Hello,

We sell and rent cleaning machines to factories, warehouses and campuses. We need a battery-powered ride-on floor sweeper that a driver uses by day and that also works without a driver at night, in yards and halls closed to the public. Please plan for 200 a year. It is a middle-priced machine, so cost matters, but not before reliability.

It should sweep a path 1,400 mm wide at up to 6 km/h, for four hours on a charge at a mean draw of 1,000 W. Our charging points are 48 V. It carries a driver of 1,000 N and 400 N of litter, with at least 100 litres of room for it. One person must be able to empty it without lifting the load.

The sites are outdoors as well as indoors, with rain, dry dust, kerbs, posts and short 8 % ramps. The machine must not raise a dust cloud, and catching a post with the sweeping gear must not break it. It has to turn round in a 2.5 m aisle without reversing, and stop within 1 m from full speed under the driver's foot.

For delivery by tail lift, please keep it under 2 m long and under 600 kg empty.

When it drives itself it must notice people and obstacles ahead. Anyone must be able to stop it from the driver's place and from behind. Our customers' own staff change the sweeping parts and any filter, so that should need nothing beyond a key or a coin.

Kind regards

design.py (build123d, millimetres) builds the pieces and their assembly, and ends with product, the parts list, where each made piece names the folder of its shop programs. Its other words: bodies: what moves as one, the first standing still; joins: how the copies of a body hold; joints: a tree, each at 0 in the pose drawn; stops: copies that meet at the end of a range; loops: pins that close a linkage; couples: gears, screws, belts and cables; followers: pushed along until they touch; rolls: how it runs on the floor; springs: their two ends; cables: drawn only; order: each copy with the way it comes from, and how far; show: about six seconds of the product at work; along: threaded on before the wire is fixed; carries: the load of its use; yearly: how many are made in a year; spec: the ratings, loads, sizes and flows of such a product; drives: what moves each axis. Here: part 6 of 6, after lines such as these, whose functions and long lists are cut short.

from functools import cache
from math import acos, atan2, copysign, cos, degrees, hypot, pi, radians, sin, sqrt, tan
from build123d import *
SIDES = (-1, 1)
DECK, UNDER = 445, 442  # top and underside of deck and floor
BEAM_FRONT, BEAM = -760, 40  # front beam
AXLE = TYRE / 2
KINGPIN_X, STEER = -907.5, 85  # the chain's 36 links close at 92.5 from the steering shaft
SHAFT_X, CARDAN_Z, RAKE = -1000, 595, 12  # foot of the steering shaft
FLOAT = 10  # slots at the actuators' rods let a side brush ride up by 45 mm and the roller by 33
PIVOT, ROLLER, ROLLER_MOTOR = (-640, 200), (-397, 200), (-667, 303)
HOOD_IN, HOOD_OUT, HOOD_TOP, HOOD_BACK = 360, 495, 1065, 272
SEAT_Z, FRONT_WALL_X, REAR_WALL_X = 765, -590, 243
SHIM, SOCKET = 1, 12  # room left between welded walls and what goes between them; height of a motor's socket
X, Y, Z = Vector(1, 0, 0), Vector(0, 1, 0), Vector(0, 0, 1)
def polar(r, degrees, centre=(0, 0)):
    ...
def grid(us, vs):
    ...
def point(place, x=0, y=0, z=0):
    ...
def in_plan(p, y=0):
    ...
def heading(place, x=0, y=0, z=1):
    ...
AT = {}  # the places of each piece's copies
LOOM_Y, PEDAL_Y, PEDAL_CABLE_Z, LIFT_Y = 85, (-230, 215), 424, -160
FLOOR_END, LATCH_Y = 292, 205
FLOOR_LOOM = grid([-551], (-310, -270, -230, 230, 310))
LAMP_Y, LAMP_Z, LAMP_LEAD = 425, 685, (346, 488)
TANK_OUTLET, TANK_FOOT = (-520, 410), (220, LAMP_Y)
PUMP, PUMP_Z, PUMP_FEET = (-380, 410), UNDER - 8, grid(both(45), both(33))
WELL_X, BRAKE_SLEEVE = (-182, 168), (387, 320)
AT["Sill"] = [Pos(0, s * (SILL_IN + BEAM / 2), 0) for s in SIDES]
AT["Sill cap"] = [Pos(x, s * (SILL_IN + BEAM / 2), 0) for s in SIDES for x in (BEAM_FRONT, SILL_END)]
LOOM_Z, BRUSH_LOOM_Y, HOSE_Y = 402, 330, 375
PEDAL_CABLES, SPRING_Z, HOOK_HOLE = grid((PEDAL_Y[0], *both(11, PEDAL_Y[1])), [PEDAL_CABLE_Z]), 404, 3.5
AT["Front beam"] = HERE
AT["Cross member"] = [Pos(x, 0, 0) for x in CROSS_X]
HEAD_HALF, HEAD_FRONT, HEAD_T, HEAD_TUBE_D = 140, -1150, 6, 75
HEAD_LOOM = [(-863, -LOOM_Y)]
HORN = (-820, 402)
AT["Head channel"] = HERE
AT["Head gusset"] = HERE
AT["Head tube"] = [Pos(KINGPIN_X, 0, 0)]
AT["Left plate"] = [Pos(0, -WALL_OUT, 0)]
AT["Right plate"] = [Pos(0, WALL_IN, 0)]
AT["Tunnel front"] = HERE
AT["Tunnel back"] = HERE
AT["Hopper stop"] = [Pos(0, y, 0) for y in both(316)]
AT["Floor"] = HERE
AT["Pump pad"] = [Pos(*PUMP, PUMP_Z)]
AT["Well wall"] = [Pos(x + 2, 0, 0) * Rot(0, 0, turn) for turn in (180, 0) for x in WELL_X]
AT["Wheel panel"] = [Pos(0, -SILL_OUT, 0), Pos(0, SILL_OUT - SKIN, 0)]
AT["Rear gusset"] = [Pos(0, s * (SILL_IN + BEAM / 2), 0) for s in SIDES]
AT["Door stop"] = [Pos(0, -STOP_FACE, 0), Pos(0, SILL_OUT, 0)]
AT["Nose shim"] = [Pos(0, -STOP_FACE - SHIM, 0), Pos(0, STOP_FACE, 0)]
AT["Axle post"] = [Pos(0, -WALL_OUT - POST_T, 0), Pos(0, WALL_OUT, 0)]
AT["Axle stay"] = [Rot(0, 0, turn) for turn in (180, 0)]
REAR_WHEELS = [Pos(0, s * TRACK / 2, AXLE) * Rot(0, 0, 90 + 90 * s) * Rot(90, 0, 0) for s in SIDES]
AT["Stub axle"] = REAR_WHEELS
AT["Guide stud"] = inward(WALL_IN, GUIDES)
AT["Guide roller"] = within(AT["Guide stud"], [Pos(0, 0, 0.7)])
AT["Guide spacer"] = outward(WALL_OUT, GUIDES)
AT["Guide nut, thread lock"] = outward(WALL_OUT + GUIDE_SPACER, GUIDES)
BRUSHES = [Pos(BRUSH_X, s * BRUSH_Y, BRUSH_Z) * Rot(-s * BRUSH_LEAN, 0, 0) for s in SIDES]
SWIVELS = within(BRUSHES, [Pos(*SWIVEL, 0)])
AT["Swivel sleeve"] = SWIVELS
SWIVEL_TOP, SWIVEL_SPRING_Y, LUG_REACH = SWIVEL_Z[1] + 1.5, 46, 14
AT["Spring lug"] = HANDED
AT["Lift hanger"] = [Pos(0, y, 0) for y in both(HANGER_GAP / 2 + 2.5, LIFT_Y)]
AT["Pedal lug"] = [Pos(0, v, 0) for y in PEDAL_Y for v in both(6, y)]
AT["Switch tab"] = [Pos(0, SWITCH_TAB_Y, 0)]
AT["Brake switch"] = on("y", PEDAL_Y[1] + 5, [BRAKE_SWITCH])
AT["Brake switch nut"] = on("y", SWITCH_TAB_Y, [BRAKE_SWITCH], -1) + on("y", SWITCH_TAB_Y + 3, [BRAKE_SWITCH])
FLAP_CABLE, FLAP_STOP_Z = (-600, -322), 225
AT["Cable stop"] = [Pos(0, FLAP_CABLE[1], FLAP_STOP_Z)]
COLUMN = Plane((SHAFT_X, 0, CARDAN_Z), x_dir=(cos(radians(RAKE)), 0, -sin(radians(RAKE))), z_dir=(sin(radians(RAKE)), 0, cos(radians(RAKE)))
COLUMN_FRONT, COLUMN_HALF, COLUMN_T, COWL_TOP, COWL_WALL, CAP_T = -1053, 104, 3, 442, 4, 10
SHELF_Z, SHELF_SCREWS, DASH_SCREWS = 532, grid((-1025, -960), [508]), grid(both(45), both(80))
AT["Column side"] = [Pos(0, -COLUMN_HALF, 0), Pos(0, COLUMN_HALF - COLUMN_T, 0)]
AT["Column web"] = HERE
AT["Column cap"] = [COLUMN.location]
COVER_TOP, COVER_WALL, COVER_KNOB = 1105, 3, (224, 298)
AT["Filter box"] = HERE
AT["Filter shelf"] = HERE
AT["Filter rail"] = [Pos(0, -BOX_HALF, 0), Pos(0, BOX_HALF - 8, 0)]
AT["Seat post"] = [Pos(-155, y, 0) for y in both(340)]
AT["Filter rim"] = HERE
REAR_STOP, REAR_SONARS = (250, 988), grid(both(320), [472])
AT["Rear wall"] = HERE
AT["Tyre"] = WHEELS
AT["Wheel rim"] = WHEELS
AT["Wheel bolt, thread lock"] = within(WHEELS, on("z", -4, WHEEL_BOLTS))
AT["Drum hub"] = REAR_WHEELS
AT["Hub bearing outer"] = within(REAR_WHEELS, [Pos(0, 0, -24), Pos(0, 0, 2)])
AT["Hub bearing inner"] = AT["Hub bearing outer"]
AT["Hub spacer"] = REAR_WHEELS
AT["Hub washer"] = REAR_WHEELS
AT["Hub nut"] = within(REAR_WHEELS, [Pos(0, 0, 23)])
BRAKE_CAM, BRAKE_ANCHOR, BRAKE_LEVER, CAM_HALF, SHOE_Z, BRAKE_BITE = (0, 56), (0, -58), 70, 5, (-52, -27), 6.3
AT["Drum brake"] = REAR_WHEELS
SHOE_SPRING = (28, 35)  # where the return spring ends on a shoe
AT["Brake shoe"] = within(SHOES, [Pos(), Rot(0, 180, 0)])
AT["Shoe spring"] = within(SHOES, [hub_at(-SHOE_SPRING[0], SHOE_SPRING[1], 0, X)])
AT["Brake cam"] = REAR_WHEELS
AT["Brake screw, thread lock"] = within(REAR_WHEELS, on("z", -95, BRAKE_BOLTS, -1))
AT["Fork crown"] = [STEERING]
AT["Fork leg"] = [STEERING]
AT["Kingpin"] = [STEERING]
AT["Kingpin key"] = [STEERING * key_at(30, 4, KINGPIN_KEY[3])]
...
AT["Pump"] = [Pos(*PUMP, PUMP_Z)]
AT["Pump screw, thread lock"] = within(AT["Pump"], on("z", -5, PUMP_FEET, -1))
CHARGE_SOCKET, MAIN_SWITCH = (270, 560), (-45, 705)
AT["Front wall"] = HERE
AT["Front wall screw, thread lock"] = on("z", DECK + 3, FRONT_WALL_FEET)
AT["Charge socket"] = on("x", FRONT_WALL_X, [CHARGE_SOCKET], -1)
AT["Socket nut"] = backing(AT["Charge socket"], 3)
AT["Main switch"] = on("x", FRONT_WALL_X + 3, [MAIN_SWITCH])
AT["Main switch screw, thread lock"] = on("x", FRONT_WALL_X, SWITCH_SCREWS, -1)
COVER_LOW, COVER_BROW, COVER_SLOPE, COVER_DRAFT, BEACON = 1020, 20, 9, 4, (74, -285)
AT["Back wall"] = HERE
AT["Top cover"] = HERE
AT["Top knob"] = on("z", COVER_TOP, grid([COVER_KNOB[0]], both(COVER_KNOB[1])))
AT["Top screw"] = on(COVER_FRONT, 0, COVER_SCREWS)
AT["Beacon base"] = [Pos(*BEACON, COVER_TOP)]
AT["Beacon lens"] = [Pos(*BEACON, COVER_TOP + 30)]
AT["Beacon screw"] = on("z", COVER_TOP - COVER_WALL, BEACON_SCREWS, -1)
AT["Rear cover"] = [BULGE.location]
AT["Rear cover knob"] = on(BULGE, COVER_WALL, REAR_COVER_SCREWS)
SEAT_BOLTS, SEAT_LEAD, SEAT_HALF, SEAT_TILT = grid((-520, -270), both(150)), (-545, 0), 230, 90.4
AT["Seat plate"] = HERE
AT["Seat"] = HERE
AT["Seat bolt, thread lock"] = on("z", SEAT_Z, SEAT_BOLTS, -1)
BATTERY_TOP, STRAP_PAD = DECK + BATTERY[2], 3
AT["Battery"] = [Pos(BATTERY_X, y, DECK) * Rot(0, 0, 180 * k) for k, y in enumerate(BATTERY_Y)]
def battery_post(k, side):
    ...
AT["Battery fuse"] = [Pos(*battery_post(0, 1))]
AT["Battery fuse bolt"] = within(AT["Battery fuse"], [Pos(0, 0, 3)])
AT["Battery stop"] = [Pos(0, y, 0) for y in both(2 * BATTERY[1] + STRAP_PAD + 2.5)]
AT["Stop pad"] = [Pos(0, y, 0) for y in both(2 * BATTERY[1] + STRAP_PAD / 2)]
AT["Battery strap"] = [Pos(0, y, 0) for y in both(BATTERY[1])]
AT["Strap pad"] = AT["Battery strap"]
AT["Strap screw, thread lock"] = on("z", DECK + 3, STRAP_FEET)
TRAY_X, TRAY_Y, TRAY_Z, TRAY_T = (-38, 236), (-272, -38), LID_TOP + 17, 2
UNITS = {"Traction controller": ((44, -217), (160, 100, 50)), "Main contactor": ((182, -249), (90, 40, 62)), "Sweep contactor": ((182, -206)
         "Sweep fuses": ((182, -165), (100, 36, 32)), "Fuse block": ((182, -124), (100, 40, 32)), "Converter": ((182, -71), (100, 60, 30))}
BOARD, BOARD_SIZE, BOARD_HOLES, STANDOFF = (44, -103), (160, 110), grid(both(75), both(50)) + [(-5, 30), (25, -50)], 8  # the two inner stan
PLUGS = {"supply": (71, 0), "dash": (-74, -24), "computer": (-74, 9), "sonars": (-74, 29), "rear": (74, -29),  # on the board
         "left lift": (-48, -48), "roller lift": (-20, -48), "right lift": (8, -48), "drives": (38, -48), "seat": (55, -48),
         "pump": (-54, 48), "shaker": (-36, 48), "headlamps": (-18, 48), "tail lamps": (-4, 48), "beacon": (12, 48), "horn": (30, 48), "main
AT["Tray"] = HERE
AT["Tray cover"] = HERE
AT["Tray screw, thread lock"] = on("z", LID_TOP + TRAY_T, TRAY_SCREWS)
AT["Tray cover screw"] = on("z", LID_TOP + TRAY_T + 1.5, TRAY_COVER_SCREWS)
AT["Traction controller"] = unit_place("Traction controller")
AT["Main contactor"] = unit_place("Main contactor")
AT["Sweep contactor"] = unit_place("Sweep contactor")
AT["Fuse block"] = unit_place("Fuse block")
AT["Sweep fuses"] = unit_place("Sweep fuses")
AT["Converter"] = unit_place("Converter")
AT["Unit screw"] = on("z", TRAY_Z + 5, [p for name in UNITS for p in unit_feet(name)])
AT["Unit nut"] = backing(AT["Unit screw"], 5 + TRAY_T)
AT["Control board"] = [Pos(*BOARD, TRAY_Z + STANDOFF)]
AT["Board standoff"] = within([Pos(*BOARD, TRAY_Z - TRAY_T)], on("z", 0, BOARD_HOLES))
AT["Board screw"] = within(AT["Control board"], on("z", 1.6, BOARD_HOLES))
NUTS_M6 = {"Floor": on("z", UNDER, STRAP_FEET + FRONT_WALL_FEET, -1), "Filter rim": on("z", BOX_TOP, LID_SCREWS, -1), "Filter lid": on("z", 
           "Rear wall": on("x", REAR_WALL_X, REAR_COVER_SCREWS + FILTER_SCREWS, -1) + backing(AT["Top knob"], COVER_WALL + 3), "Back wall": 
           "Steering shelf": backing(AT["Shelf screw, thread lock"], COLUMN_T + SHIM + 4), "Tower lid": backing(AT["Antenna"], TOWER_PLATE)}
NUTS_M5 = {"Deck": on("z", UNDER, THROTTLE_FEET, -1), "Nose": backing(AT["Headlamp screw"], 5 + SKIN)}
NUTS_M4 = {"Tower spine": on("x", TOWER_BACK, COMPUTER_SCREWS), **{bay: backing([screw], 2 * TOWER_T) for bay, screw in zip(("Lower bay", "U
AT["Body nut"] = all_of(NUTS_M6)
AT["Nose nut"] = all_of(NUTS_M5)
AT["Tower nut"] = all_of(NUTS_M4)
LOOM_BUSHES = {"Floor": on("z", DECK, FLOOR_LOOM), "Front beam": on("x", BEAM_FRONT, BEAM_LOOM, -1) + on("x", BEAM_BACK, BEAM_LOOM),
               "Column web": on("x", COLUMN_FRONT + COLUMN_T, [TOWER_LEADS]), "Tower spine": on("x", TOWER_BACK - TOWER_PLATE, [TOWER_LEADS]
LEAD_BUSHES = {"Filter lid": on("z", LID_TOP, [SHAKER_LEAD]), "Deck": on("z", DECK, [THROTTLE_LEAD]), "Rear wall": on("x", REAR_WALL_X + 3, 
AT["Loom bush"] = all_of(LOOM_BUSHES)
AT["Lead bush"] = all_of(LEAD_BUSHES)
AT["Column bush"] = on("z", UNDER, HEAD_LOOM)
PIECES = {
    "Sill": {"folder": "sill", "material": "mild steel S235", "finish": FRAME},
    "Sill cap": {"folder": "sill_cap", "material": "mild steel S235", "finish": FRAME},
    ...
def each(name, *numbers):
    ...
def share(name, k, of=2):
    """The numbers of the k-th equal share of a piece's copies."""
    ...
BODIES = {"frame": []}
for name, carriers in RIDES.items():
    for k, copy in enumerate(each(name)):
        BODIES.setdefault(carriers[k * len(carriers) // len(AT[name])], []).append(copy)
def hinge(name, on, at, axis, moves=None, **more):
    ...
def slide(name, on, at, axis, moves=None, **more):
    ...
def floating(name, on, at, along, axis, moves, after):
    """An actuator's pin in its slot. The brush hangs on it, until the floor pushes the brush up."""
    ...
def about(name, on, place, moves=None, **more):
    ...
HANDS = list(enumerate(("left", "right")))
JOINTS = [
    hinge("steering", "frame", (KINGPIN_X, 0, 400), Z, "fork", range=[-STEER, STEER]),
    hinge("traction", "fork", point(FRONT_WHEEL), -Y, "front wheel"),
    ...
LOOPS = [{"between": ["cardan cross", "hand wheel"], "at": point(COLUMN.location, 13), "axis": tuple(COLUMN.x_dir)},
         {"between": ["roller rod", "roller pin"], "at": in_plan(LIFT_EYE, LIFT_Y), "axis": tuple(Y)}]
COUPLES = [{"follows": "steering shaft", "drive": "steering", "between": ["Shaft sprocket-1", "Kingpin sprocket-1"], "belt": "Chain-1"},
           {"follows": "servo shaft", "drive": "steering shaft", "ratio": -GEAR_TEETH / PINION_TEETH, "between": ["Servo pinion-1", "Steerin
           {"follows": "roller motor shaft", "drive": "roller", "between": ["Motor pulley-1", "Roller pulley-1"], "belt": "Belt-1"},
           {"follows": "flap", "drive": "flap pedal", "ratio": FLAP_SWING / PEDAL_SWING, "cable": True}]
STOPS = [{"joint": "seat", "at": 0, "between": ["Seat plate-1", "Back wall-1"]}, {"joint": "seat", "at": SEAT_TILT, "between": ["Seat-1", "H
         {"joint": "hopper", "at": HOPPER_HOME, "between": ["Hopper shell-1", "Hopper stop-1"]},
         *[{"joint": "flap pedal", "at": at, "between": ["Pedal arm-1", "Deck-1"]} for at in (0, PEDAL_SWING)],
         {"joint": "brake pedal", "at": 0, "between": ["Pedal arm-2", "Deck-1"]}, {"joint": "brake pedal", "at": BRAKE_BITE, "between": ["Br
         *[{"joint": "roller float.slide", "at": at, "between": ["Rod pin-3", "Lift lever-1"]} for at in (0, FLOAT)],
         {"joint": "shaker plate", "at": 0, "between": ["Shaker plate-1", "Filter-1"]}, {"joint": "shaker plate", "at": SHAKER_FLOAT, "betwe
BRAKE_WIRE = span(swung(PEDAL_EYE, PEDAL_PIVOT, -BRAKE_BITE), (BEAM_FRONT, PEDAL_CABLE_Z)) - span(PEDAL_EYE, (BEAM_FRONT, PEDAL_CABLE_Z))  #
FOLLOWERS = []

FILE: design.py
SPRINGS = [{"copy": f"Pedal spring-{k + 1}", "from": ["frame", in_plan(SPRING_TO, y)], "to": [f"{name} pedal", in_plan(SPRING_FROM, y)]} for k, (name, y) in enumerate(zip(("flap", "brake"), PEDAL_Y))]
DRIVES = [{"joint": "traction", "by": ["Traction drive-1", "Traction output-1"], "rated": 100, "peak": 250, "speed": 640, "brake": True},
          {"joint": "steering", "by": ["Steering servo-1", "Servo shaft-1"], "rated": 80, "peak": 160, "speed": 60},
          {"joint": "roller", "by": ["Roller motor-1", "Roller motor shaft-1"], "rated": 7.5, "peak": 15, "speed": 5000},
          {"joint": "roller lift", "by": ["Actuator-3", "Actuator rod-3"], "rated": 1000, "peak": 1500, "speed": 8, "brake": True},  # the lifts' brake is their self-locking screw
          {"joint": "fan", "by": ["Fan motor-1", "Fan shaft-1"], "rated": 0.8, "peak": 1.6, "speed": 17400},
          {"joint": "shaker", "by": ["Shaker motor-1", "Shaker shaft-1"], "rated": 0.19, "peak": 0.4, "speed": 18000}]
for k, hand in HANDS:
    n, side, across_arm = k + 1, SIDES[k], heading(BRUSHES[k], 0, -1, 0)
    at, shoes, spring = lambda p, y=0: point(BRUSHES[k], *in_plan(p, y)), AT["Brake shoe"][2 * k:2 * n], AT["Swivel spring"][k]
    JOINTS += [
        hinge(f"{hand} wheel", "frame", point(REAR_WHEELS[k]), -Y),
        hinge(f"{hand} brake cam", "frame", point(REAR_WHEELS[k], *BRAKE_CAM, -58), -Y),
        *[hinge(f"{hand} shoe {j}", "frame", point(shoe, *BRAKE_ANCHOR), heading(shoe, z=-1), range=[-0.5, 1]) for j, shoe in enumerate(shoes, 1)],
        hinge(f"{hand} swivel", "frame", point(SWIVELS[k], z=SWIVEL_TOP), heading(BRUSHES[k], z=side), range=[0, SWING_IN], after={f"{hand} lift": SIDE_TOUCH}),
        hinge(f"{hand} arm", f"{hand} swivel", at(ARM_PIVOT), across_arm),
        hinge(f"{hand} link", f"{hand} swivel", at(LINK_PIVOT, side * LINK_FACE), across_arm),
        hinge(f"{hand} carrier", f"{hand} arm", at(ARM_NOSE), across_arm),
        hinge(f"{hand} ram", f"{hand} swivel", at(RAM_EYE), across_arm),
        slide(f"{hand} lift", f"{hand} ram", at(RAM_EYE), heading(RAMS[k]), f"{hand} rod", range=[0, SIDE_STROKE]),
        floating(f"{hand} float", f"{hand} arm", at(ARM_EYE), heading(RAMS[k]), across_arm, f"{hand} pin", {f"{hand} lift": SIDE_TOUCH}),
        about(f"{hand} brush", f"{hand} carrier", BRUSHES[k] * Pos(0, 0, SEAT_PLATE)),
        hinge(f"{hand} door", "frame", DOOR_AXES[2 * k][0], Z * -side, range=[0, 100], after={f"{hand} lock": 90}, holds_by="hand"),  # a door has no stop there, and swings further
        hinge(f"{hand} lock", f"{hand} door", point(LOCKS[k]), Y, range=[0, 90], holds_by=[f"Lock-{n}", f"Lock barrel-{n}"]),
        hinge(f"{hand} latch", "hopper", in_plan(LATCH_PIVOT, side * LATCH_Y), Y, range=[0, LATCH_SWING], holds_by=[f"Latch washer-{n}", f"Latch-{n}"]),
    ]
    LOOPS += [{"between": [f"{hand} rod", f"{hand} pin"], "at": at(ARM_EYE), "axis": across_arm}, {"between": [f"{hand} link", f"{hand} carrier"], "at": at(LINK_NOSE, side * LINK_FACE), "axis": across_arm}]
    COUPLES.append({"follows": f"{hand} brake cam", "drive": "brake pedal", "ratio": round(BRAKE_WIRE / BRAKE_LEVER / radians(BRAKE_BITE), 2), "cable": True})
    FOLLOWERS += [{"joint": f"{hand} shoe {j}", "between": [f"Brake shoe-{2 * k + j}", f"Brake cam-{n}"], "toward": -1} for j in (1, 2)]
    SPRINGS += [{"copy": f"Shoe spring-{n}", "from": [f"{hand} shoe 2", point(shoes[1], *SHOE_SPRING)], "to": [f"{hand} shoe 1", point(shoes[0], *SHOE_SPRING)]},
                {"copy": f"Swivel spring-{n}", "from": [f"{hand} swivel", point(spring)], "to": ["frame", point(spring, z=SWIVEL_SPRING_FITTED)]}]
    STOPS += [{"joint": f"{hand} door", "at": 0, "between": [f"{hand.title()} door-1", f"Nose shim-{n}"]},
              *[{"joint": f"{hand} swivel", "at": end, "between": [f"Swivel top-{n}", "Front beam-1"]} for end in (0, SWING_IN)],
              *[{"joint": f"{hand} float.slide", "at": end, "between": [f"Rod pin-{n}", f"Arm cheek-{2 * n}"]} for end in (0, FLOAT)],
              {"joint": f"{hand} latch", "at": 0, "between": [f"Latch-{n}", "Floor-1"]}, {"joint": f"{hand} latch", "at": LATCH_SWING, "between": [f"Latch-{n}", "Hopper shell-1"]}]
    DRIVES += [{"joint": f"{hand} brush", "by": [f"Brush motor-{n}", f"Brush shaft-{n}"], "rated": 8, "peak": 16, "speed": 600},
               {"joint": f"{hand} lift", "by": [f"Actuator-{n}", f"Actuator rod-{n}"], "rated": 1000, "peak": 1500, "speed": 8, "brake": True}]


def joined(how, *pairs):
    """Joins of the first piece's copies to the second's, shared out evenly; a name with a number is one copy."""
    joins = []
    for pair in pairs:
        first, second = (each(name) if name in AT else [name] for name in pair)
        count = max(len(first), len(second))
        joins += [[first[k * len(first) // count], second[k * len(second) // count], how] for k in range(count)]
    return joins


def seated(tables):
    """Each copy of a bush or nut, with the wall that it sits in."""
    return [pair for name, walls in tables.items() for pair in zip(each(name), [wall for wall, places in walls.items() for _ in places])]


PLATES = ("Left plate", "Right plate")
TANK_INSERTS = ("Tank insert", "Lamp insert")
HOSTS = {"Cross skirt nut": ("Flap carrier", "Tunnel back"),  # what pressed-in threads sit in
         "Fixed leaf nut": ("Wheel panel-1", "Wheel panel-2", "Front wall"), "Moving leaf nut": ("Left door", "Right door", "Seat plate")}
BUSHES = seated({"Loom bush": LOOM_BUSHES, "Lead bush": LEAD_BUSHES, "Column bush": {"Head channel": HEAD_LOOM}})
SHEET_NUTS = seated({"Body nut": NUTS_M6, "Nose nut": NUTS_M5, "Tower nut": NUTS_M4})
JOINS = joined(  # MIG fillet welds; sheet under 2 mm is stitched, and its seams are sealed
    "weld", ("Sill", "Front beam"), ("Cross member", "Sill-1"), ("Cross member", "Sill-2"), ("Sill cap", "Sill"), ("Floor", "Sill"), ("Floor", "Cross member"),
    *[(plate, other) for plate in PLATES for other in ("Cross member", "Tunnel front", "Tunnel back", "Floor")],
    *[(plate, f"{other}-{k + 1}") for k, plate in enumerate(PLATES) for other in ("Stub axle", "Axle post")],
    ("Stub axle", "Axle post"), ("Axle stay", "Axle post"), ("Axle stay", "Sill"), ("Axle stay", "Floor"),
    *[(plate, f"Well wall-{2 * k + j}") for k, plate in enumerate(PLATES) for j in (1, 2)],
    ("Well wall", "Sill"), ("Wheel panel", "Sill"), ("Wheel panel", "Well wall"), ("Rear gusset", "Sill"), ("Door stop", "Sill"),
    ("Head channel", "Front beam"), ("Head gusset", "Front beam"), ("Head gusset", "Head channel"), ("Head tube", "Head channel"), ("Head tube", "Head gusset"),
    *[(other, "Column side") for other in ("Head channel", "Column web", "Column cap")], ("Column web", "Head channel"),
    ("Swivel sleeve", "Front beam"), ("Spring lug-1", "Sill cap-1"), ("Spring lug-2", "Sill cap-3"), ("Switch tab", "Front beam"),
    ("Lift hanger", "Front beam"), ("Pedal lug", "Front beam"), ("Cable stop", "Tunnel front"), ("Hopper stop", "Tunnel back"),
    ("Pump pad", "Floor"), ("Battery stop", "Floor"), ("Filter box", "Floor"), ("Filter shelf", "Filter box"), ("Filter rail", "Filter box"), ("Seat post", "Floor"),
    ("Filter rim", "Filter box"), ("Rear wall", "Floor"), ("Rear wall", "Filter box"),
    ("Rear wall", "Filter shelf"), ("Rear wall", "Filter rim"),  # airtight all along; the shelf's seam is dressed flush under the filter
    ("Fork leg", "Fork crown"), ("Kingpin", "Fork crown"), ("Steering peg", "Fork crown"), ("Lift lever", "Lever hub"), ("Filter wedge", "Filter door"),
    ("Arm hanger", "Swivel top"), ("Arm hanger", "Swivel foot"), ("Plate ear", "Arm plate"),
    *[(f"Arm cheek-{a}", f"Arm sleeve-{b}") for k, _ in HANDS for a, b in grid(share("Arm cheek", k), share("Arm sleeve", k))],
    ("Drive arm hub", "Drive arm"), ("Idler arm hub", "Idler arm"), ("Roller boss-1", "Idler arm"), ("Roller boss-2", "Drive arm"), ("Scroll", "Filter lid"),
    ("Hopper side", "Hopper shell"), ("Hopper side", "Hopper top"), ("Hopper axle", "Hopper side-1"), ("Hopper axle", "Hopper side-2"), ("Hopper skid", "Hopper side"), ("Hopper handle", "Hopper shell"), ("Latch lug", "Hopper shell"),
    *[("Tower ledge", f"Tower {part}") for part in ("plinth", "foot", "spine")], *[("Tower spine", f"Tower {part}") for part in ("foot", "head", "lid")], ("Tower lid", "Tower head"), ("Tower band", "Tower foot"), ("Lower bay", "Tower band"), ("Upper bay", "Tower head"),
    ("Flap lug", "Flap carrier"), ("Cowl guide", "Deck"), ("Nose", "Deck"), ("Bumper rail", "Nose"), ("Door apron-1", "Left door"), ("Door apron-2", "Right door"), ("Pedal plate", "Pedal arm"),
    *[(f"{name}-{k + 1}", f"{hand.title()} hood") for k, hand in HANDS for name in ("Filler cap", "Tank outlet")],  # spin-welded; only a filler's neck is, and its cap unscrews
) + joined(  # the head's cups are drawn in with a threaded puller through the tube; the rocker switches snap in
    "press", ("Swivel bush", "Swivel sleeve"), ("Hub bearing outer", "Drum hub"), ("Head bearing cup", "Head tube"), ("Roller bearing outer", "Roller boss"), ("Arm bush", "Arm sleeve"), ("Drive dog", "Spindle"),
    *[(f"Steering pin-{k}", "Lower shaft") for k in (1, 2, 3)], ("Steering pin-4", "Upper shaft"), ("Pinion pin", "Servo pinion"), ("Pulley pin", "Motor pulley"), ("Eccentric pin", "Eccentric"), ("Cross pin", "Cross shaft"),
    ("Board standoff", "Tray"), ("Rocker switch", "Dash"), ("Left skirt nut", "Tunnel cover"), ("Unit nut", "Tray"), ("Shaker stud", "Shaker plate"), ("Hatch insert", "Cowl"), ("Handle plug", "Hopper handle"),
    *[(f"{name}-{n}", host) for name, hosts in HOSTS.items() for k, host in enumerate(hosts) for n in share(name, k, len(hosts))], *SHEET_NUTS,
    *[(f"{name}-{n}", f"{hand.title()} hood") for k, hand in HANDS for name in TANK_INSERTS for n in share(name, k)],
) + joined("glue", ("Door gasket", "Rear wall"), ("Lid gasket", "Filter rim"), ("Stop pad", "Battery stop"), ("Mat", "Deck"), ("Mouth seal", "Tunnel back"), ("Top seal", "Floor"), ("Pedal rubber", "Pedal plate"), ("Latch grip", "Latch"), ("Strap pad", "Battery strap")) + joined("snap", *BUSHES)


# The order of assembly. A way is a direction, or 1 and -1 for the piece's own z.
def put(name, way=None, travel=60, *numbers, path=None, also=()):
    """One step for each copy; also names the other parts of the same bought unit."""
    steps = []
    for k in numbers or range(1, len(AT[name]) + 1):
        step = {"put": [f"{n}-{k}" for n in (name, *also)]}
        if path:
            step["path"] = path
        elif way is not None:
            step.update({"from": heading(AT[name][k - 1], z=way) if isinstance(way, int) else tuple(way), "travel": travel})
        steps.append(step)
    return steps


def screwed(name, *numbers, travel=30):
    return put(name, 1, travel, *numbers)


def built(group, steps, way=None, travel=0, path=None):
    return [{"group": group, "steps": steps}, {"put": [f"@{group}"], **({"path": path} if path else {"from": tuple(way), "travel": travel})}]

def pinned(pin, clip, *numbers):
    return put(pin, 1, 65, *numbers) + [step for k in numbers or share(clip, 0, 1) for step in put(clip, heading(AT[clip][k - 1], -1, 0, 0), 16, k)]


def wound(name):
    # The chain is laid round and closed by its link; the belt is laid on with the motor slid back
    return [{"put": each(name), "in_place": "wound"}]


def clinched(name, k):
    return put(name, 1, 8, *share(name, k, len(HOSTS[name])))


def fitted(pairs, walls):
    return [step for copy, wall in pairs if wall in walls for name, k in [copy.split("-")] for step in put(name, 1, 12, int(k))]


def bushed(*walls):
    return fitted(BUSHES, walls)


def nutted(wall, way=None, travel=60):
    """A sheet gets its nuts on the bench; without a way, it is the first piece of its group."""
    steps = put(wall) + fitted(SHEET_NUTS, [wall])
    return steps if way is None else built(wall.lower(), steps, way, travel)


def flange_unit(k):
    unit = put("Flange housing", 1, 30, k, also=["Flange inner ring"])
    if k not in FLANGE_WALLS:
        return unit + screwed("Flange screw, thread lock")
    pair = share("Flange bolt", [*FLANGE_WALLS].index(k), len(FLANGE_WALLS))
    return unit + screwed("Flange bolt", *pair) + screwed("Flange nut", *pair, travel=15)


def roller_bearings(k):
    out = Y * SIDES[k]
    return (put("Roller bearing outer", -out, 20, 2 * k + 1, also=["Roller bearing inner"]) + put("Bearing spacer", out, 30, k + 1) + put("Roller bearing outer", out, 20, 2 * k + 2, also=["Roller bearing inner"])
            + built(f"spindle {k + 1}", put("Spindle", None, 0, k + 1) + put("Drive dog", 1, 60, k + 1), -out, 95))


def wheel_on(k):
    return put("Tyre", 1, 150, k + 1, also=["Wheel rim"]) + screwed("Wheel bolt, thread lock", *share("Wheel bolt, thread lock", k, 3), travel=70)


RAKED = COLUMN.z_dir
ORDER = (
    # the frame, welded in a jig
    put("Sill", None, 0, 1) + put("Front beam", Y) + put("Cross member", Y) + put("Sill", Y, 60, 2) + put("Sill cap", -X, 30, 1, 3) + put("Sill cap", X, 30, 2, 4) + put("Left plate", -Z) + put("Tunnel front", Y)
    + built("tunnel back", put("Tunnel back") + clinched("Cross skirt nut", 1), Y, 60) + put("Cable stop", -X) + put("Hopper stop", X) + put("Right plate", -Z, 420) + put("Axle post", Z, 360) + put("Axle stay", Z, 150)
    + put("Stub axle", 1) + put("Well wall", -Z, 400) + nutted("Floor", Z) + put("Pump pad", -Z)
    + [step for k, hand in HANDS for step in built(f"{hand} panel", put("Wheel panel", None, 0, k + 1) + clinched("Fixed leaf nut", k), Y * SIDES[k], 60)]
    + put("Rear gusset", X, 120) + put("Door stop", -Y, 30, 1) + put("Door stop", Y, 30, 2)
    + built("head", put("Head channel") + put("Head gusset", -Z) + put("Head tube", Z, 120), -X, 60)  # welded and bored as a small group, before it goes on the beam
    + put("Swivel sleeve", -X) + put("Spring lug", -X) + put("Lift hanger", -Z, 100) + put("Pedal lug", -X) + put("Switch tab", -X) + put("Column side", Z) + put("Column web", -X) + put("Column cap", RAKED)
    + put("Battery stop", Z) + put("Filter box", Z) + put("Filter shelf", Z, 200) + put("Filter rail", Z, 100) + nutted("Filter rim", Z) + nutted("Rear wall", X) + put("Seat post", Z)
    + bushed("Floor", "Front beam", "Head channel", "Column web", "Rear wall")
    + put("Swivel bush", 1, 20) + put("Guide stud", 1, 35, also=["Guide roller"]) + put("Guide spacer", 1, 25) + screwed("Guide nut, thread lock") + put("Horn", 1, 30) + screwed("Horn nut", travel=20)
    + put("Brake switch", 1, 50) + screwed("Brake switch nut", 1, travel=18) + screwed("Brake switch nut", 2, travel=35)
    + put("Sonar", 1, 30, 5, 6) + screwed("Sonar nut", 5, 6) + put("Stop button", 1, 45, 2) + screwed("Stop button nut", travel=45)
    # fork and steering
    + flange_unit(1) + put("Head bearing cup", -Z, 30, 1, also=["Head bearing cone"]) + put("Head bearing cup", Z, 0, 2, also=["Head bearing cone"], path=[[0, 0, 60], [250, 0, 0]])
    + built("fork", put("Fork crown") + put("Fork leg", -Z) + put("Kingpin", Z) + put("Steering peg", Z) + put("Traction drive", 1, 130, also=["Traction output"])
            + screwed("Drive bolt, thread lock", travel=110) + wheel_on(2), -Z, 200)
    + put("Kingpin key", 1, 15) + put("Kingpin sprocket", path=[[0, 0, 60], [250, 0, 0]]) + put("Kingpin washer", Z, 25) + screwed("Kingpin nut, thread lock")
    + built("lower shaft", put("Lower shaft") + put("Shaft sprocket", -Z, 70) + screwed("Steering pin", 1, travel=40) + put("Steering gear", Z, 90) + screwed("Steering pin", 2, travel=65), path=[[0, 0, 80], [200, 0, 0]])
    + wound("Chain")
    + built("servo", nutted("Steering shelf") + put("Steering servo", Z, 50, also=["Servo shaft"]) + screwed("Servo screw, thread lock") + put("Servo pinion", -Z, 40) + screwed("Pinion pin", travel=30) + flange_unit(2),
            path=[[0, 0, 100], [250, 0, 0]])
    + put("Shelf shim", X, 110) + screwed("Shelf screw, thread lock") + [{"put": [*each("Yoke"), "Cardan cross-1"], "from": tuple(Z), "travel": 30}] + screwed("Steering pin", 3, travel=40)
    + flange_unit(3) + put("Upper shaft", RAKED, 440) + screwed("Steering pin", 4, travel=200) + screwed("Set screw, thread lock", 1, 2, 3, travel=15)
    # tunnel and roller
    + put("Pump", -Z, 130) + screwed("Pump screw, thread lock", travel=130) + put("Mouth seal", X, 520) + put("Top seal", -Z, 20) + put("Cross skirt", -X, 10, 2) + put("Cross strip", -X, 10, 2) + screwed("Cross skirt screw", *share("Cross skirt screw", 1))
    + built("flap", put("Flap carrier") + clinched("Cross skirt nut", 0) + put("Flap lug", -X, 30) + put("Cross skirt", X, 10, 1) + put("Cross strip", X, 10, 1) + screwed("Cross skirt screw", *share("Cross skirt screw", 0)), -X, 80)
    + put("Flap pin", 1, 20) + put("Flap clip", X, 16) + flange_unit(4) + flange_unit(5)
    + put("Actuator", -Z, 60, 3, also=["Actuator rod"]) + pinned("Top pin", "Top clip", 3)
    + built("lever", put("Lever hub") + put("Lift lever", -Y, 30, 1) + put("Lift lever", Y, 40, 2), -Z, 80) + pinned("Rod pin", "Rod clip", 3)
    + put("Cross shaft", Y, 820) + screwed("Cross pin", 1, travel=40) + put("Bearing spacer", 1, 60, 3, 4) + put("Side skirt", 1, 10, 2) + put("Side strip", 1, 10, 2) + screwed("Right skirt screw")
    + built("drive arm", put("Drive arm") + put("Drive arm hub", Y) + put("Roller boss", Y, 60, 2) + roller_bearings(1) + put("Pulley key", 1, 15) + put("Roller pulley", Y)
            + put("Spindle washer", 1, 30, 2) + screwed("Spindle nut", 2) + put("Roller motor", -Y, 60, also=["Roller motor shaft"]) + screwed("Motor screw, thread lock")
            + put("Motor pulley", Y) + screwed("Pulley pin", travel=45) + wound("Belt"), Y, 340)
    + screwed("Cross pin", 2, travel=40) + put("Guard spacer", 1, 20) + put("Belt guard", Y, 70) + screwed("Guard screw, thread lock", travel=80) + put("Roller core", -Y, 870, also=["Roller bristles"])
    + built("tunnel cover", put("Tunnel cover") + put("Left skirt nut", 1, 8) + put("Side skirt", 1, 10, 1) + put("Side strip", 1, 10, 1) + screwed("Left skirt screw"), path=[[0, -20, 0], [0, 0, -360]])
    + screwed("Cover knob") + put("Arm key", 1, 15)
    + built("idler arm", put("Idler arm") + put("Idler arm hub", -Y) + put("Roller boss", -Y, 60, 1) + roller_bearings(0) + put("Idler spacer", -Y) + put("Spindle washer", 1, 30, 1) + screwed("Spindle nut", 1), -Y, 200)
    + screwed("Arm knob") + screwed("Set screw, thread lock", 4, 5, travel=15)
)
for k, hand in HANDS:
    n, pair, up, out = k + 1, (2 * k + 1, 2 * k + 2), Vector(heading(BRUSHES[k])), Vector(heading(BRUSHES[k], 0, SIDES[k], 0))
    ORDER += (
        # rear wheel
        [{"put": [f"Drum brake-{n}", f"Brake cam-{n}", *each("Brake shoe", *pair), f"Shoe spring-{n}"], "from": tuple(Y * SIDES[k]), "travel": 140}]
        + screwed("Brake screw, thread lock", *share("Brake screw, thread lock", k), travel=45)
        + built(f"{hand} hub", put("Drum hub", None, 0, n) + put("Hub bearing outer", -1, 50, 2 * n - 1, also=["Hub bearing inner"]) + put("Hub spacer", 1, 40, n)
                + put("Hub bearing outer", 1, 30, 2 * n, also=["Hub bearing inner"]), Y * SIDES[k], 120)
        + put("Hub washer", 1, 40, n) + screwed("Hub nut", n) + wheel_on(k)
        # side brush
        + built(f"{hand} swivel", put("Swivel top", None, 0, n) + put("Arm hanger", -up, 30, *pair) + put("Swivel foot", -X, 60, n), -X, 90) + put("Swivel pin", 1, 80, n) + put("Swivel clip", -X, 16, n)
        + put("Actuator", -X, 90, n, also=["Actuator rod"]) + pinned("Top pin", "Top clip", n) + put("Swivel spring", out, 30, n)
        + built(f"{hand} arm", put("Arm cheek", None, 0, pair[0]) + put("Arm sleeve", 1, 45, *pair) + put("Arm cheek", heading(BRUSHES[k], 0, 1, 0), 20, pair[1]) + put("Arm bush", 1, 20, *share("Arm bush", k)), -up, 70)
        + pinned("Arm pin", "Arm clip", pair[0]) + pinned("Rod pin", "Rod clip", n)
        + built(f"{hand} carrier", put("Arm plate", None, 0, n) + put("Plate ear", up, 30, *pair) + put("Brush motor", 1, 50, n, also=["Brush shaft"]) + screwed("Gearbox screw, thread lock", *share("Gearbox screw, thread lock", k))
                + put("Brush hub", -1, 40, n) + put("Brush washer", 1, 10, n) + screwed("Brush screw, thread lock", n), -X, 60)
        + pinned("Arm pin", "Arm clip", pair[1]) + put("Arm link", out, 20, n) + pinned("Link pin", "Link clip", *pair)
    )
ORDER += (
    # cable adjusters, each with one nut run on beforehand
    [step for k in range(1, len(SLEEVE_STOPS) + 1)
     for step in built(f"adjuster {k}", put("Cable adjuster", None, 0, k) + put("Adjuster nut", -1, ADJUSTER, 2 * k - 1), heading(AT["Cable adjuster"][k - 1]), 50) + screwed("Adjuster nut", 2 * k, travel=45)]
    # nose, pedals, column and tower
    + built("nose", nutted("Deck") + nutted("Nose", -X) + put("Cowl guide", Z) + put("Bumper rail", -X) + bushed("Deck") + put("Headlamp", 1, 20) + screwed("Headlamp screw") + put("Sonar", 1, 30, 1, 2, 3, 4) + screwed("Sonar nut", 1, 2, 3, 4)
          + put("Nozzle", 1, 30) + screwed("Nozzle nut"), Z, 900)
    + screwed("Deck screw, thread lock") + put("Nose shim", -Z, 70) + screwed("Nose bolt, thread lock") + put("Throttle", Z, 30, also=["Treadle"]) + screwed("Throttle screw")
    + [step for k in (1, 2) for step in built(f"pedal {k}", put("Pedal arm", None, 0, k) + put("Pedal plate", 1, 20, k) + put("Pedal rubber", 1, 20, k), in_plan(polar(1, PEDAL_ANGLE)), 140)]
    + pinned("Pedal pin", "Pedal clip") + put("Pedal spring", -Y, 30)
    + put("Cowl", Z, 680) + put("Hatch insert", 1, 25) + built("hatch", put("Hatch") + put("Direction switch", 1, 45) + screwed("Switch nut", travel=40), COWL_BACK.z_dir, 45) + screwed("Hatch screw")
    + built("dash", put("Dash") + [step for name in ("Rocker switch", "Horn button", "Key switch", "Battery meter") for step in put(name, 1, 45)] + put("Stop button", 1, 45, 1)
            + screwed("Dash nut", travel=45) + screwed("Meter nut"), RAKED, 120) + screwed("Dash screw, thread lock")
    + put("Hand wheel key", 1, 15) + put("Hand wheel", RAKED, 90) + put("Hand wheel washer", 1, 40) + screwed("Hand wheel nut", travel=40)
    + put("Tower spacer", Z, 20) + built("tower", put("Tower ledge") + put("Tower plinth", -Z) + put("Tower foot", Z) + put("Tower band", Z) + nutted("Lower bay", X, 170) + nutted("Tower spine", X) + bushed("Tower spine")
            + built("tower head", put("Tower head") + nutted("Upper bay", X, 170) + nutted("Tower lid", Z), Z, 160)
            + put("Lidar", Vector(heading(LIDARS[0], -1, 0, 0)), 100, 1, also=["Lidar window"]) + put("Lidar", -X, 100, 2, also=["Lidar window"]) + screwed("Lidar screw, thread lock", travel=90)
            + put("Computer", -Y, 200) + screwed("Computer screw, thread lock", travel=170) + put("Tower cover", -X, 180) + screwed("Tower cover screw") + screwed("Antenna"), -X, 200) + screwed("Tower screw, thread lock", travel=60)
    # filter, fan and distribution box
    + put("Filter", X, 420) + put("Door gasket", X, 10) + put("Lid gasket", Z, 10) + put("Gasket spacer", 1, 10) + built("filter door", put("Filter door") + put("Filter wedge", -X), X, 60) + screwed("Filter knob")
    + built("lid", nutted("Filter lid") + put("Scroll", Z) + bushed("Filter lid") + put("Buffer", -1, 20) + put("Shaker spacer", 1, 20)
            + built("shaker", put("Shaker plate") + put("Shaker stud", -1, 20) + put("Shaker motor", Z, 70, also=["Shaker shaft"]) + screwed("Shaker nut", travel=70)
                    + put("Eccentric", Y, 25) + put("Eccentric pin", Z, 50), -Z, 30)
            + put("Shaker washer", 1, 10) + screwed("Buffer screw, thread lock"), path=[[0, 0, 130], [-450, 0, 0]])
    + screwed("Lid screw, thread lock")
    + put("Scroll spacer", Z, 20) + built("fan", put("Scroll plate") + put("Fan motor", Z, 50, also=["Fan shaft"]) + screwed("Fan motor screw, thread lock") + put("Impeller", -Z, 40) + put("Impeller washer", 1, 50)
            + screwed("Impeller screw, thread lock", travel=50), path=[[0, 0, 90], [-400, 0, 0]])
    + screwed("Scroll bolt, thread lock", travel=90)
    + built("tray", put("Tray") + put("Unit nut", 1, 8) + put("Board standoff", -1, 15) + put("Control board", Z, 20) + screwed("Board screw") + [step for name in UNITS for step in put(name, Z, 70)] + screwed("Unit screw", travel=70), Z, 40)
    + screwed("Tray screw, thread lock", travel=140)
    # hood, batteries and seat
    + [step for k, hand in HANDS for step in built(f"{hand} hood", put(f"{hand.title()} hood")
                                                   + [s for name in (*TANK_INSERTS, "Filler cap", "Tank outlet", "Tail lamp") for s in put(name, 1, 30, *share(name, k))]
                                                   + screwed("Tail lamp screw", *share("Tail lamp screw", k)), Z, 680)]
    + built("front wall", put("Front wall") + clinched("Fixed leaf nut", 2) + put("Charge socket", 1, 25) + screwed("Socket nut") + put("Main switch", 1, 20) + screwed("Main switch screw, thread lock"), -X, 80)
    + screwed("Front wall screw, thread lock") + screwed("Tank screw, thread lock", 1, 2, 4, 6, 7, 9, travel=100) + screwed("Tank screw, thread lock", 5, 10, travel=100)
    + put("Stop pad", Z, 30) + put("Battery", Z, 340) + put("Battery fuse", Z, 20) + screwed("Battery fuse bolt") + put("Strap pad", Z, 240) + put("Battery strap", Z, 340) + screwed("Strap screw, thread lock", travel=240) + nutted("Back wall", -X, 200) + screwed("Tank screw, thread lock", 3, 8, travel=100) + put("Mat", Z, 20)
    + built("seat", put("Seat plate") + clinched("Moving leaf nut", 2) + put("Seat", Z) + screwed("Seat bolt, thread lock") + put("Moving leaf", Z, 60, 5, 6, also=["Fixed leaf"]) + screwed("Moving leaf screw", 9, 10, 11, 12), path=[[0, 0, 5], [-15, 0, 0], [0, 0, 420]])
    + screwed("Fixed leaf screw", 9, 10, 11, 12) + put("Rear cover", X) + screwed("Rear cover knob")
    + put("Tray cover", Z, 400) + screwed("Tray cover screw", travel=400)
    + built("top cover", put("Top cover") + put("Beacon base", Z, 20, also=["Beacon lens"]) + screwed("Beacon screw"), Z, 120) + screwed("Top knob") + screwed("Top screw")
    # hopper, brushes and doors
    + built("hopper", put("Hopper shell") + put("Hopper top", Z) + put("Hopper side", -Y, 30, 1) + put("Hopper side", Y, 30, 2) + put("Hopper axle", Y, 700) + put("Hopper skid", -1, 30) + put("Hopper handle", X) + put("Latch lug", X)
            + put("Handle plug", 1, 20) + put("Hopper tyre", 1, 30, also=["Hopper wheel"]) + put("Axle washer", 1, 10) + screwed("Axle screw, thread lock"), path=[tuple(HOPPER_WAY * HOPPER_RUN), [400, 0, 0]])
    + [step for k in (1, 2) for step in built(f"latch {k}", put("Latch", None, 0, k) + put("Latch grip", 1, 70, k), path=[[0, 0, 15], [130, 0, 0]])]
    + screwed("Latch bolt") + put("Latch washer", 1, 20) + screwed("Latch nut", travel=20) + put("Bristles", -1, 40, also=["Brush disc"]) + screwed("Brush knob")
)
for k, hand in HANDS:
    n, out = k + 1, Y * SIDES[k]
    ORDER += built(f"{hand} door", put(f"{hand.title()} door") + clinched("Moving leaf nut", k) + put("Door apron", -out, 20, n)
                   + put("Lock", 1, 30, n, also=["Lock barrel"]) + screwed("Lock nut", n) + put("Lock cam", -1, 15, n) + screwed("Lock screw, thread lock", n)
                   + put("Moving leaf", out, 20, 2 * n - 1, 2 * n, also=["Fixed leaf"]) + screwed("Moving leaf screw", *range(4 * k + 1, 4 * k + 5)), path=[[0, 0, -18], tuple(out * 250)])
    ORDER += screwed("Fixed leaf screw", *range(4 * k + 1, 4 * k + 5))

def cable(d, corners, finish="black rubber", start="frame", end="frame", riding=1):
    """Straight runs through the corners, with bends of four diameters where there is room. Its first point and its last points may ride on other bodies."""
    at = [Vector(c) for c in corners]
    ways, runs = [(b - a).normalized() for a, b in zip(at, at[1:])], [(b - a).length for a, b in zip(at, at[1:])]
    wanted = [0, *[4 * d * tan(radians(a.get_angle(b)) / 2) for a, b in zip(ways, ways[1:])], 0]
    through = [(at[0], ways[0])]
    for k in range(1, len(at) - 1):
        reach = wanted[k] * min(1, *[runs[j] / (wanted[j] + wanted[j + 1] + 1e-6) for j in (k - 1, k)])
        through += [(at[k] - ways[k - 1] * reach, ways[k - 1]), (at[k] + ways[k] * reach, ways[k])] if reach > 0.5 else []
    through = [p for p, following in zip(through, [*through[1:], (at[-1],)]) if (following[0] - p[0]).length > 1] + [(at[-1], ways[-1])]
    bodies = [start] + ["frame"] * (len(through) - 1 - riding) + [end] * riding
    return {"d": d, "finish": finish, "through": [[body, tuple(p), tuple(way)] for body, (p, way) in zip(bodies, through)]}


def strand(trunk, turn, r=7.5):
    """The corners of one cable in a loom: beside the trunk's line, at an angle round it."""
    at = [Vector(c) for c in trunk]
    ways = [(b - a).normalized() for a, b in zip(at, at[1:])]
    side = (Y * cos(radians(turn)) + ways[0].cross(Y) * sin(radians(turn))) * r
    corners = [at[0] + side]
    for p, a, b in zip(at[1:], ways, [*ways[1:], ways[-1]]):
        slide = side.dot(b) / (1 + a.dot(b))
        corners.append(p + side - a * slide)
        side -= (a + b) * slide
    return corners


def lifted(p, z):
    return p[0], p[1], z


def arch(a, b, z):
    return [a, lifted(a, z), lifted(b, z), b]


def terminal(name, i, j):
    (x, y), (length, width, height) = UNITS[name]
    return x + i * (length / 2 - 26), y + j * (width / 2 - 10), TRAY_Z + height


def plug(name):
    return BOARD[0] + PLUGS[name][0], BOARD[1] + PLUGS[name][1], TRAY_Z + STANDOFF + 1.6


def from_tray(p, z, y=None, lane=742):
    """Up from a plug or terminal, out of the front of the distribution box and under the back wall."""
    y = p[1] if y is None else y
    return [p, lifted(p, z), (-86, y, z), (-134, y, lane), (-200, y, lane)]


def down(hole, lane, *onward):
    """A loom's trunk over the batteries and down through the floor."""
    x, y = FLOOR_LOOM[hole]
    return [(-440, y, lane), (x, y, lane), (x, y, LOW_LANE), *onward]


def at_main_switch(side):
    x, y = FRONT_WALL_X + 21, MAIN_SWITCH[0]
    return [(x, y + side * 85, HEAVY_LANE), (x, y + side * 29, HEAVY_LANE)]


def to_charge_socket(aside):
    y, z = CHARGE_SOCKET[0] + aside, CHARGE_SOCKET[1]
    return [(-440, y, 730), (-546, y, 730), (-546, y, z), (FRONT_WALL_X + 14, y, z)]


def to_the_rear(name, z, y, *onward):
    """Up from a plug, out of the front of the distribution box, and back along one side of the filter box."""
    p = plug(name)
    return [p, lifted(p, z), (-62, p[1], z), (-62, y, z), (190, y, z), *onward]


def dash_part(place, depth):
    return point(COLUMN.location, *place, COWL_TOP + 2 - depth)


def dash_link(a, b):
    return cable(3, [dash_part(*a), dash_part(a[0], 60), dash_part(b[0], 60), dash_part(*b)])


def behind(place, *depths):
    return [point(place, z=-depth) for depth in depths]


HEAVY_LANE, LOW_LANE, DECK_LANE, RED, HOSE = 692, 382, 430, "red rubber", "#9db8c8 plastic"
BRUSH_LOOMS = [down(hole, 738, (-640, FLOOR_LOOM[hole][1], LOW_LANE), (-695, s * BRUSH_LOOM_Y, LOOM_Z), (-775, s * BRUSH_LOOM_Y, LOOM_Z)) for hole, s in ((0, -1), (4, 1))]
COLUMN_LOOM = down(2, 738, (FLOOR_LOOM[2][0], -LOOM_Y, LOW_LANE), (-640, -LOOM_Y, LOW_LANE), (-695, -LOOM_Y, LOOM_Z), (*HEAD_LOOM[0], LOOM_Z), (*HEAD_LOOM[0], 500))
DRIVE_LOOM = down(3, 738, (FLOOR_LOOM[3][0], 115, LOW_LANE), (-615, 115, LOW_LANE))
BRAKE_EYES = [(PEDAL_EYE[0], PEDAL_Y[1] + 6 * s, PEDAL_EYE[1]) for s in SIDES]
KEY_POLE = (KEY_SWITCH[0] + 7, KEY_SWITCH[1])

DASH_CHAIN = [(KEY_SWITCH, 35), (HORN_BUTTON, 30), *[(p, 17) for p in ROCKERS[:2]], (METER, 24), *[(p, 17) for p in ROCKERS[2:]], (STOP_BUTTON, 38)]

# Rails. 48 V: four batteries in series, a 150 A fuse on the plus post, the main switch, the fuse block; the return is the traction controller's minus post.
#   125 A fuse, main contactor: traction controller (100 A peak), and from it the wheel drive with its encoder and brake; behind the same contactor, 15 A fuse: steering servo.
#   40 A fuse, sweep contactor, sweep fuses: roller motor (15 A, fused 25), fan motor (6 A, fused 10) and both brush motors (3 A each, fused 5); each has its driver inside.
#   30 A fuse: charge socket, whose third contact inhibits the traction controller while a charger is plugged in.
#   10 A fuse: converter, which the key switch enables, and the traction controller's key input. From that it precharges itself and the servo before the board
#   closes the main contactor, and it refuses to start if the contactor is found welded. 12 V, 25 A: control board, with a blade fuse for each branch.
# The board's relay pairs drive the three actuators, whose potentiometers it reads; its switches drive the pump, shaker, lamps, beacon, horn and both contactor coils.
# It feeds the computer (which feeds the lidars and the antenna) and the six sonars, reads the dash and the seat switch, and commands the drives on CAN.
# The key switch and both stop buttons lie in series in two channels: one feeds both contactor coils and the lifts' relay coils, the other the traction controller's enable.
# A stop button cuts traction, steering, brushes, fan and lifts, and the wheel drive's brake closes. The board reads that feed, and switches pump and shaker off with it.
# Throttle and brake switch go to the traction controller: the brake pedal cuts the drive and ends automatic running, as a hand that holds the wheel against the servo does.
# Each cable carries both poles and its signals, except for the single heavy leads of battery, fuses and contactors.
CABLES = [
    *[cable(9, arch(battery_post(k, side), battery_post(k + 1, side), BATTERY_TOP + 46)) for k, side in enumerate((-1, 1, -1))],
    cable(9, [point(AT["Battery fuse"][0], -40, 11, HEAVY_LANE - BATTERY_TOP - 10), (-271, -130, HEAVY_LANE), *at_main_switch(-1)], RED),
    cable(9, [*from_tray(terminal("Fuse block", -1, 1), 842, lane=727), (-280, -100, HEAVY_LANE + 14), (-330, 40, HEAVY_LANE), *at_main_switch(1)], RED),
    cable(9, [terminal("Traction controller", -1, -1), lifted(terminal("Traction controller", -1, -1), 815), (-86, -285, 815), (-120, -285, 735), (-182, -285, 735), (-182, -285, HEAVY_LANE),
              (-182, 215, HEAVY_LANE), lifted(battery_post(3, 1), 715), battery_post(3, 1)]),
    cable(8, [*from_tray(terminal("Fuse block", -1, -1), 830, -140, 730), *to_charge_socket(0)], RED),
    cable(3, [*from_tray(terminal("Traction controller", 1 / 3, 1), 818, -150, 730), *to_charge_socket(9)]),
    cable(9, arch(terminal("Fuse block", -0.5, -1), terminal("Main contactor", 1, -1), 846), RED),
    cable(9, arch(terminal("Main contactor", -1, -1), terminal("Traction controller", 1, -1), 835), RED),
    cable(6, arch(terminal("Fuse block", 0, -1), terminal("Sweep contactor", 1, -1), 823), RED),
    cable(6, arch(terminal("Sweep contactor", -1, -1), terminal("Sweep fuses", -1, -1), 823), RED),
    cable(5, arch(terminal("Main contactor", -1, -1), terminal("Fuse block", 1, 1), 814), RED),
    cable(6, arch(terminal("Fuse block", 0.5, -1), terminal("Converter", 1, 1), 795), RED),
    cable(4, arch(terminal("Fuse block", 0.5, -1), terminal("Traction controller", 1 / 3, -1), 807), RED),
    cable(6, arch(terminal("Traction controller", -1 / 3, -1), terminal("Converter", -1, -1), 812)),
    cable(7, arch(terminal("Converter", -1, 1), plug("supply"), 796)),
    cable(4, arch(plug("main coil"), terminal("Main contactor", -1, 1), 850)),
    cable(4, arch(plug("sweep coil"), terminal("Sweep contactor", 1, 1), 836)),
    cable(4, arch(plug("drives"), terminal("Traction controller", 1, 1), 805)),
    # drives
    cable(13, [*from_tray(terminal("Traction controller", -1, 1), 820, -165, 750), *strand(DRIVE_LOOM, 270, 6.5), (-690, 145, 350), (-775, 150, 340),
               (KINGPIN_X + 85, 280, 320), (KINGPIN_X - 45, 260, 300), (KINGPIN_X, 146, 285), (KINGPIN_X, 146, AXLE + 54)], "orange rubber", end="fork", riding=3),
    cable(10, [*from_tray(terminal("Sweep fuses", -1, 1), 838, -128, 750), *strand(DRIVE_LOOM, 90, 6.5), (ROLLER_MOTOR[0], 90, 370), (ROLLER_MOTOR[0], 105, ROLLER_MOTOR[1]), in_plan(ROLLER_MOTOR, ARM_Y - 190 - SOCKET)], end="roller arms"),
    cable(8, [*from_tray(terminal("Fuse block", 1, -1), 828, -262), *strand(COLUMN_LOOM, 0, 6.5), (-880, -60, SHELF_Z + 152), (-900, SERVO_Y, SHELF_Z + 152), (SHAFT_X + 42, SERVO_Y, SHELF_Z + 152)]),
    cable(7, [*from_tray(terminal("Sweep fuses", -1 / 3, 1), 826, -100)[:3], (-86, FAN[1], 826), (FAN[0] - 45 - SOCKET, FAN[1], SCROLL_TOP + 36)]),
    cable(5, [*from_tray(plug("roller lift"), 800, -215), *down(1, 738, (-625, FLOOR_LOOM[1][1], LOW_LANE), (-650, -215, 410)), point(RAMS[2], 40, 0, -24), point(RAMS[2], 40)], end="roller ram", riding=2),
    cable(5, [plug("shaker"), lifted(plug("shaker"), 785), (*SHAKER_LEAD, 785), (*SHAKER_LEAD, 695), (SHAKER_X - 22, SHAKER_LEAD[1], SHAKER_LOW + 58)], end="shaker plate"),
    cable(5, [*from_tray(plug("pump"), 795), *strand(BRUSH_LOOMS[1], 270)[:3], (-625, 305, 378), (-625, PUMP[1], 378), (-560, PUMP[1], 350), (PUMP[0] + 30, PUMP[1], 350), (PUMP[0] + 30, PUMP[1], PUMP_Z - 59)]),
    # controls and sensors
    cable(8, [*from_tray(plug("dash"), 783), *strand(COLUMN_LOOM, 120, 6.5), (-865, -125, 600), (-885, -125, 880), dash_part(KEY_SWITCH, 90), dash_part(KEY_SWITCH, 35)]),
    cable(3, [*from_tray(terminal("Converter", 1, -1), 820, -110), *COLUMN_LOOM, (-862, -112, 600), (-878, -115, 880), dash_part(KEY_POLE, 90), dash_part(KEY_POLE, 35)]),
    *[dash_link(a, b) for a, b in zip(DASH_CHAIN, DASH_CHAIN[1:])],
    cable(4, [dash_part(METER, 24), dash_part(METER, 120), point(COWL_BACK.location, *DIRECTION_SWITCH, -65), point(COWL_BACK.location, *DIRECTION_SWITCH, -33)]),
    cable(7, [*from_tray(plug("computer"), 790), *strand(COLUMN_LOOM, 240, 6.5), (-863, -80, 800), (-960, -50, 800), (-1025, 0, 800), (-1093, 0, 800), (-1093, 0, 780)]),
    cable(5, [(-1095, 25, 656), (-1095, 25, 480), point(LIDARS[0], 10, 0, -40), point(LIDARS[0])]),
    cable(5, [(-1114, -20, 740), (-1190, 0, 740), point(LIDARS[1])]),
    cable(3, [(-1082, 8, 774), (-1082, 8, 796), (-1036, 8, 796), (-1036, 8, 830), (-1040, 0, 900), (-1035, 0, 952), ANTENNA_LEAD.origin + ANTENNA_LEAD.z_dir * 15, (-1115, 0, 915), (ANTENNA_X + 22, 0, 972)]),
    cable(4, [*from_tray(terminal("Traction controller", -1 / 3, 1), 808, -180), *strand(BRUSH_LOOMS[1], 180), (*THROTTLE_LEAD, LOOM_Z), (*THROTTLE_LEAD, 470), (-925, THROTTLE[1], 470)]),
    cable(4, [*from_tray(terminal("Traction controller", -1 / 3, 1), 803, -186), *BRUSH_LOOMS[1], point(AT["Brake switch"][0], z=100), point(AT["Brake switch"][0], z=50)]),
    cable(4, [*from_tray(plug("horn"), 787, -75), *BRUSH_LOOMS[0], (-805, -300, 325), (HORN[0], -HEAD_HALF - 24, 325), (HORN[0], -HEAD_HALF - 24, HORN[1] - 35)]),
    cable(5, to_the_rear("rear", 834, 330, (190, 330, REAR_STOP[1]), *behind(AT["Stop button"][1], 60, 38))),
    *[cable(4, to_the_rear("rear", 818, s * 330, *behind(sonar, 56, 22))) for s, sonar in zip(SIDES, AT["Sonar"][4:])],
    cable(4, [*from_tray(plug("seat"), 815, -130), (-480, 60, 735), (-560, 60, 706), (*SEAT_LEAD, 706), (*SEAT_LEAD, SEAT_Z + 3)], end="seat"),
    cable(4, [*from_tray(plug("sonars"), 780), *strand(BRUSH_LOOMS[0], 180), *[(x, -BRUSH_LOOM_Y, DECK_LANE) for x in (-830, -1020)], *behind(SONARS[0], 55, 22)]),
    *[cable(4, behind(SONARS[a], 22, 45) + behind(SONARS[b], 45, 22)) for a, b in ((0, 2), (2, 3), (3, 1))],
    # lamps
    cable(4, [*from_tray(plug("headlamps"), 803), *strand(BRUSH_LOOMS[0], 270), (-1030, -315, 390), *behind(HEADLAMPS[0], 45, 0)]),
    cable(4, behind(HEADLAMPS[0], 0, 30) + behind(HEADLAMPS[1], 30, 0)),
    cable(4, [*from_tray(plug("beacon"), 848)[:2], (-60, -60, 848), (-60, -60, 885), (*BEACON, 1020), (*BEACON, COVER_TOP)]),
    *[cable(4, to_the_rear("tail lamps", 810, s * 338, (222, s * LAMP_LEAD[0], LAMP_LEAD[1]), (285, s * LAMP_LEAD[0], LAMP_LEAD[1]),
                           (HOOD_BACK + 6, s * LAMP_Y, 560), (HOOD_BACK + 6, s * LAMP_Y, LAMP_Z - 56))) for s in SIDES],
    # water: both tanks to the pump, and on to the nozzles
    cable(8, [(*TANK_OUTLET, DECK - 16), (*TANK_OUTLET, PUMP_Z - 44), (PUMP[0] - 92, PUMP[1] - 14, PUMP_Z - 44)], HOSE),
    cable(8, [(TANK_OUTLET[0], -TANK_OUTLET[1], DECK - 16), (TANK_OUTLET[0], -TANK_OUTLET[1], 390), (-620, -TANK_OUTLET[1], 390), (-640, -370, 428), (-640, 350, 428), (-620, 396, 392), (-530, 396, 392), (PUMP[0] - 92, PUMP[1] - 14, PUMP_Z - 44)], HOSE),
    cable(8, [(PUMP[0] - 92, PUMP[1] + 14, PUMP_Z - 44), (-540, PUMP[1] + 14, 390), (-640, PUMP[1] + 14, 392), (-690, HOSE_Y, LOOM_Z), (-790, HOSE_Y, LOOM_Z), (-900, 290, 425), (-1060, 240, 400), *behind(NOZZLES[1], 65, 20)], HOSE),
    cable(8, behind(NOZZLES[1], 20, 55) + behind(NOZZLES[0], 55, 20), HOSE),
    # the pedals' sleeved wires
    cable(5, [(PEDAL_EYE[0], PEDAL_Y[0] - 7, PEDAL_EYE[1]), (BEAM_FRONT - 15, *PEDAL_CABLES[0]), (-680, *PEDAL_CABLES[0]), (*FLAP_CABLE, 330), (*FLAP_CABLE, FLAP_STOP_Z - 50),
              (FLAP_EYE[0], 3 - FLAP_HALF, FLAP_EYE[1])], start="flap pedal", end="flap"),
]
for k, hand in HANDS:
    s, y = SIDES[k], BRAKE_SLEEVE[0] * SIDES[k]
    CABLES += [
        cable(7, [*from_tray(terminal("Sweep fuses", (1 / 3, 1)[k], 1), 827, -235 + 40 * k), *strand(BRUSH_LOOMS[k], 0), (-850, s * 300, 395), (-900, s * 265, 350),
                  point(BRUSHES[k], 0, -s * 120, 300), point(BRUSHES[k], 0, -s * (41 + SOCKET), 300)], end=f"{hand} carrier", riding=2),
        cable(5, [*from_tray(plug(f"{hand} lift"), 810, -205 + 50 * k), *strand(BRUSH_LOOMS[k], 90), (-831, s * BRUSH_LOOM_Y, 405), point(BRUSHES[k], 95, -s * 70, 334), point(RAMS[k], 40, 0, -22), point(RAMS[k], 40)],
              end=f"{hand} ram", riding=3),
        cable(5, [BRAKE_EYES[k], (BEAM_FRONT - 15, *PEDAL_CABLES[k + 1]), (-655, *PEDAL_CABLES[k + 1]), (-655, y, PEDAL_CABLE_Z), (-590, y, 365), (-500, y, BRAKE_SLEEVE[1]),
                  (WELL_X[0] + 55, y, BRAKE_SLEEVE[1]), (-8, y, AXLE + BRAKE_CAM[1] + BRAKE_LEVER)], start="brake pedal", end=f"{hand} brake cam"),
    ]

product = {
    "name": "Autonomous ride-on floor sweeper", "yearly": 200, "pieces": PIECES, "bodies": BODIES, "joins": JOINS, "joints": JOINTS, "loops": LOOPS, "couples": COUPLES, "stops": STOPS, "drives": DRIVES,
    "followers": FOLLOWERS, "springs": SPRINGS,
    "rolls": {"along": [-1, 0, 0], "wheels": [["left wheel", "Tyre-1"], ["right wheel", "Tyre-2"], ["traction", "Tyre-3"]], "driven_by": "traction"},
    "cables": CABLES, "order": ORDER,
    "carries": [{"on": ["Seat-1"], "newtons": 1000}, {"on": ["Hopper shell-1"], "newtons": 400}],
    "show": [{"move": {"left lift": SIDE_WORK, "right lift": SIDE_WORK, "roller lift": -LIFT_WORK,
                       "left float.slide": SIDE_WORK - SIDE_TOUCH, "right float.slide": SIDE_WORK - SIDE_TOUCH, "roller float.slide": LIFT_WORK - LIFT_TOUCH}, "seconds": 1.2},
             {"move": {"traction": 200, "left brush": -360, "right brush": 360, "roller": 1440, "fan": 2880}, "seconds": 2, "steady": True},
             {"move": {"traction": 300, "steering": 45, "left brush": -630, "right brush": 630, "roller": 2520, "fan": 5040}, "seconds": 1.5, "steady": True},
             {"move": {"steering": 0, "left lift": 0, "right lift": 0, "roller lift": 0, "left float.slide": 0, "right float.slide": 0, "roller float.slide": 0, "shaker": 1440}, "seconds": 1.3}],
    "spec": {"grams": 380000, "volts": 48, "watts": 1000, "run_hours": 4, "size": [None, 1400, None], "use": "vehicle, outdoor"},
}
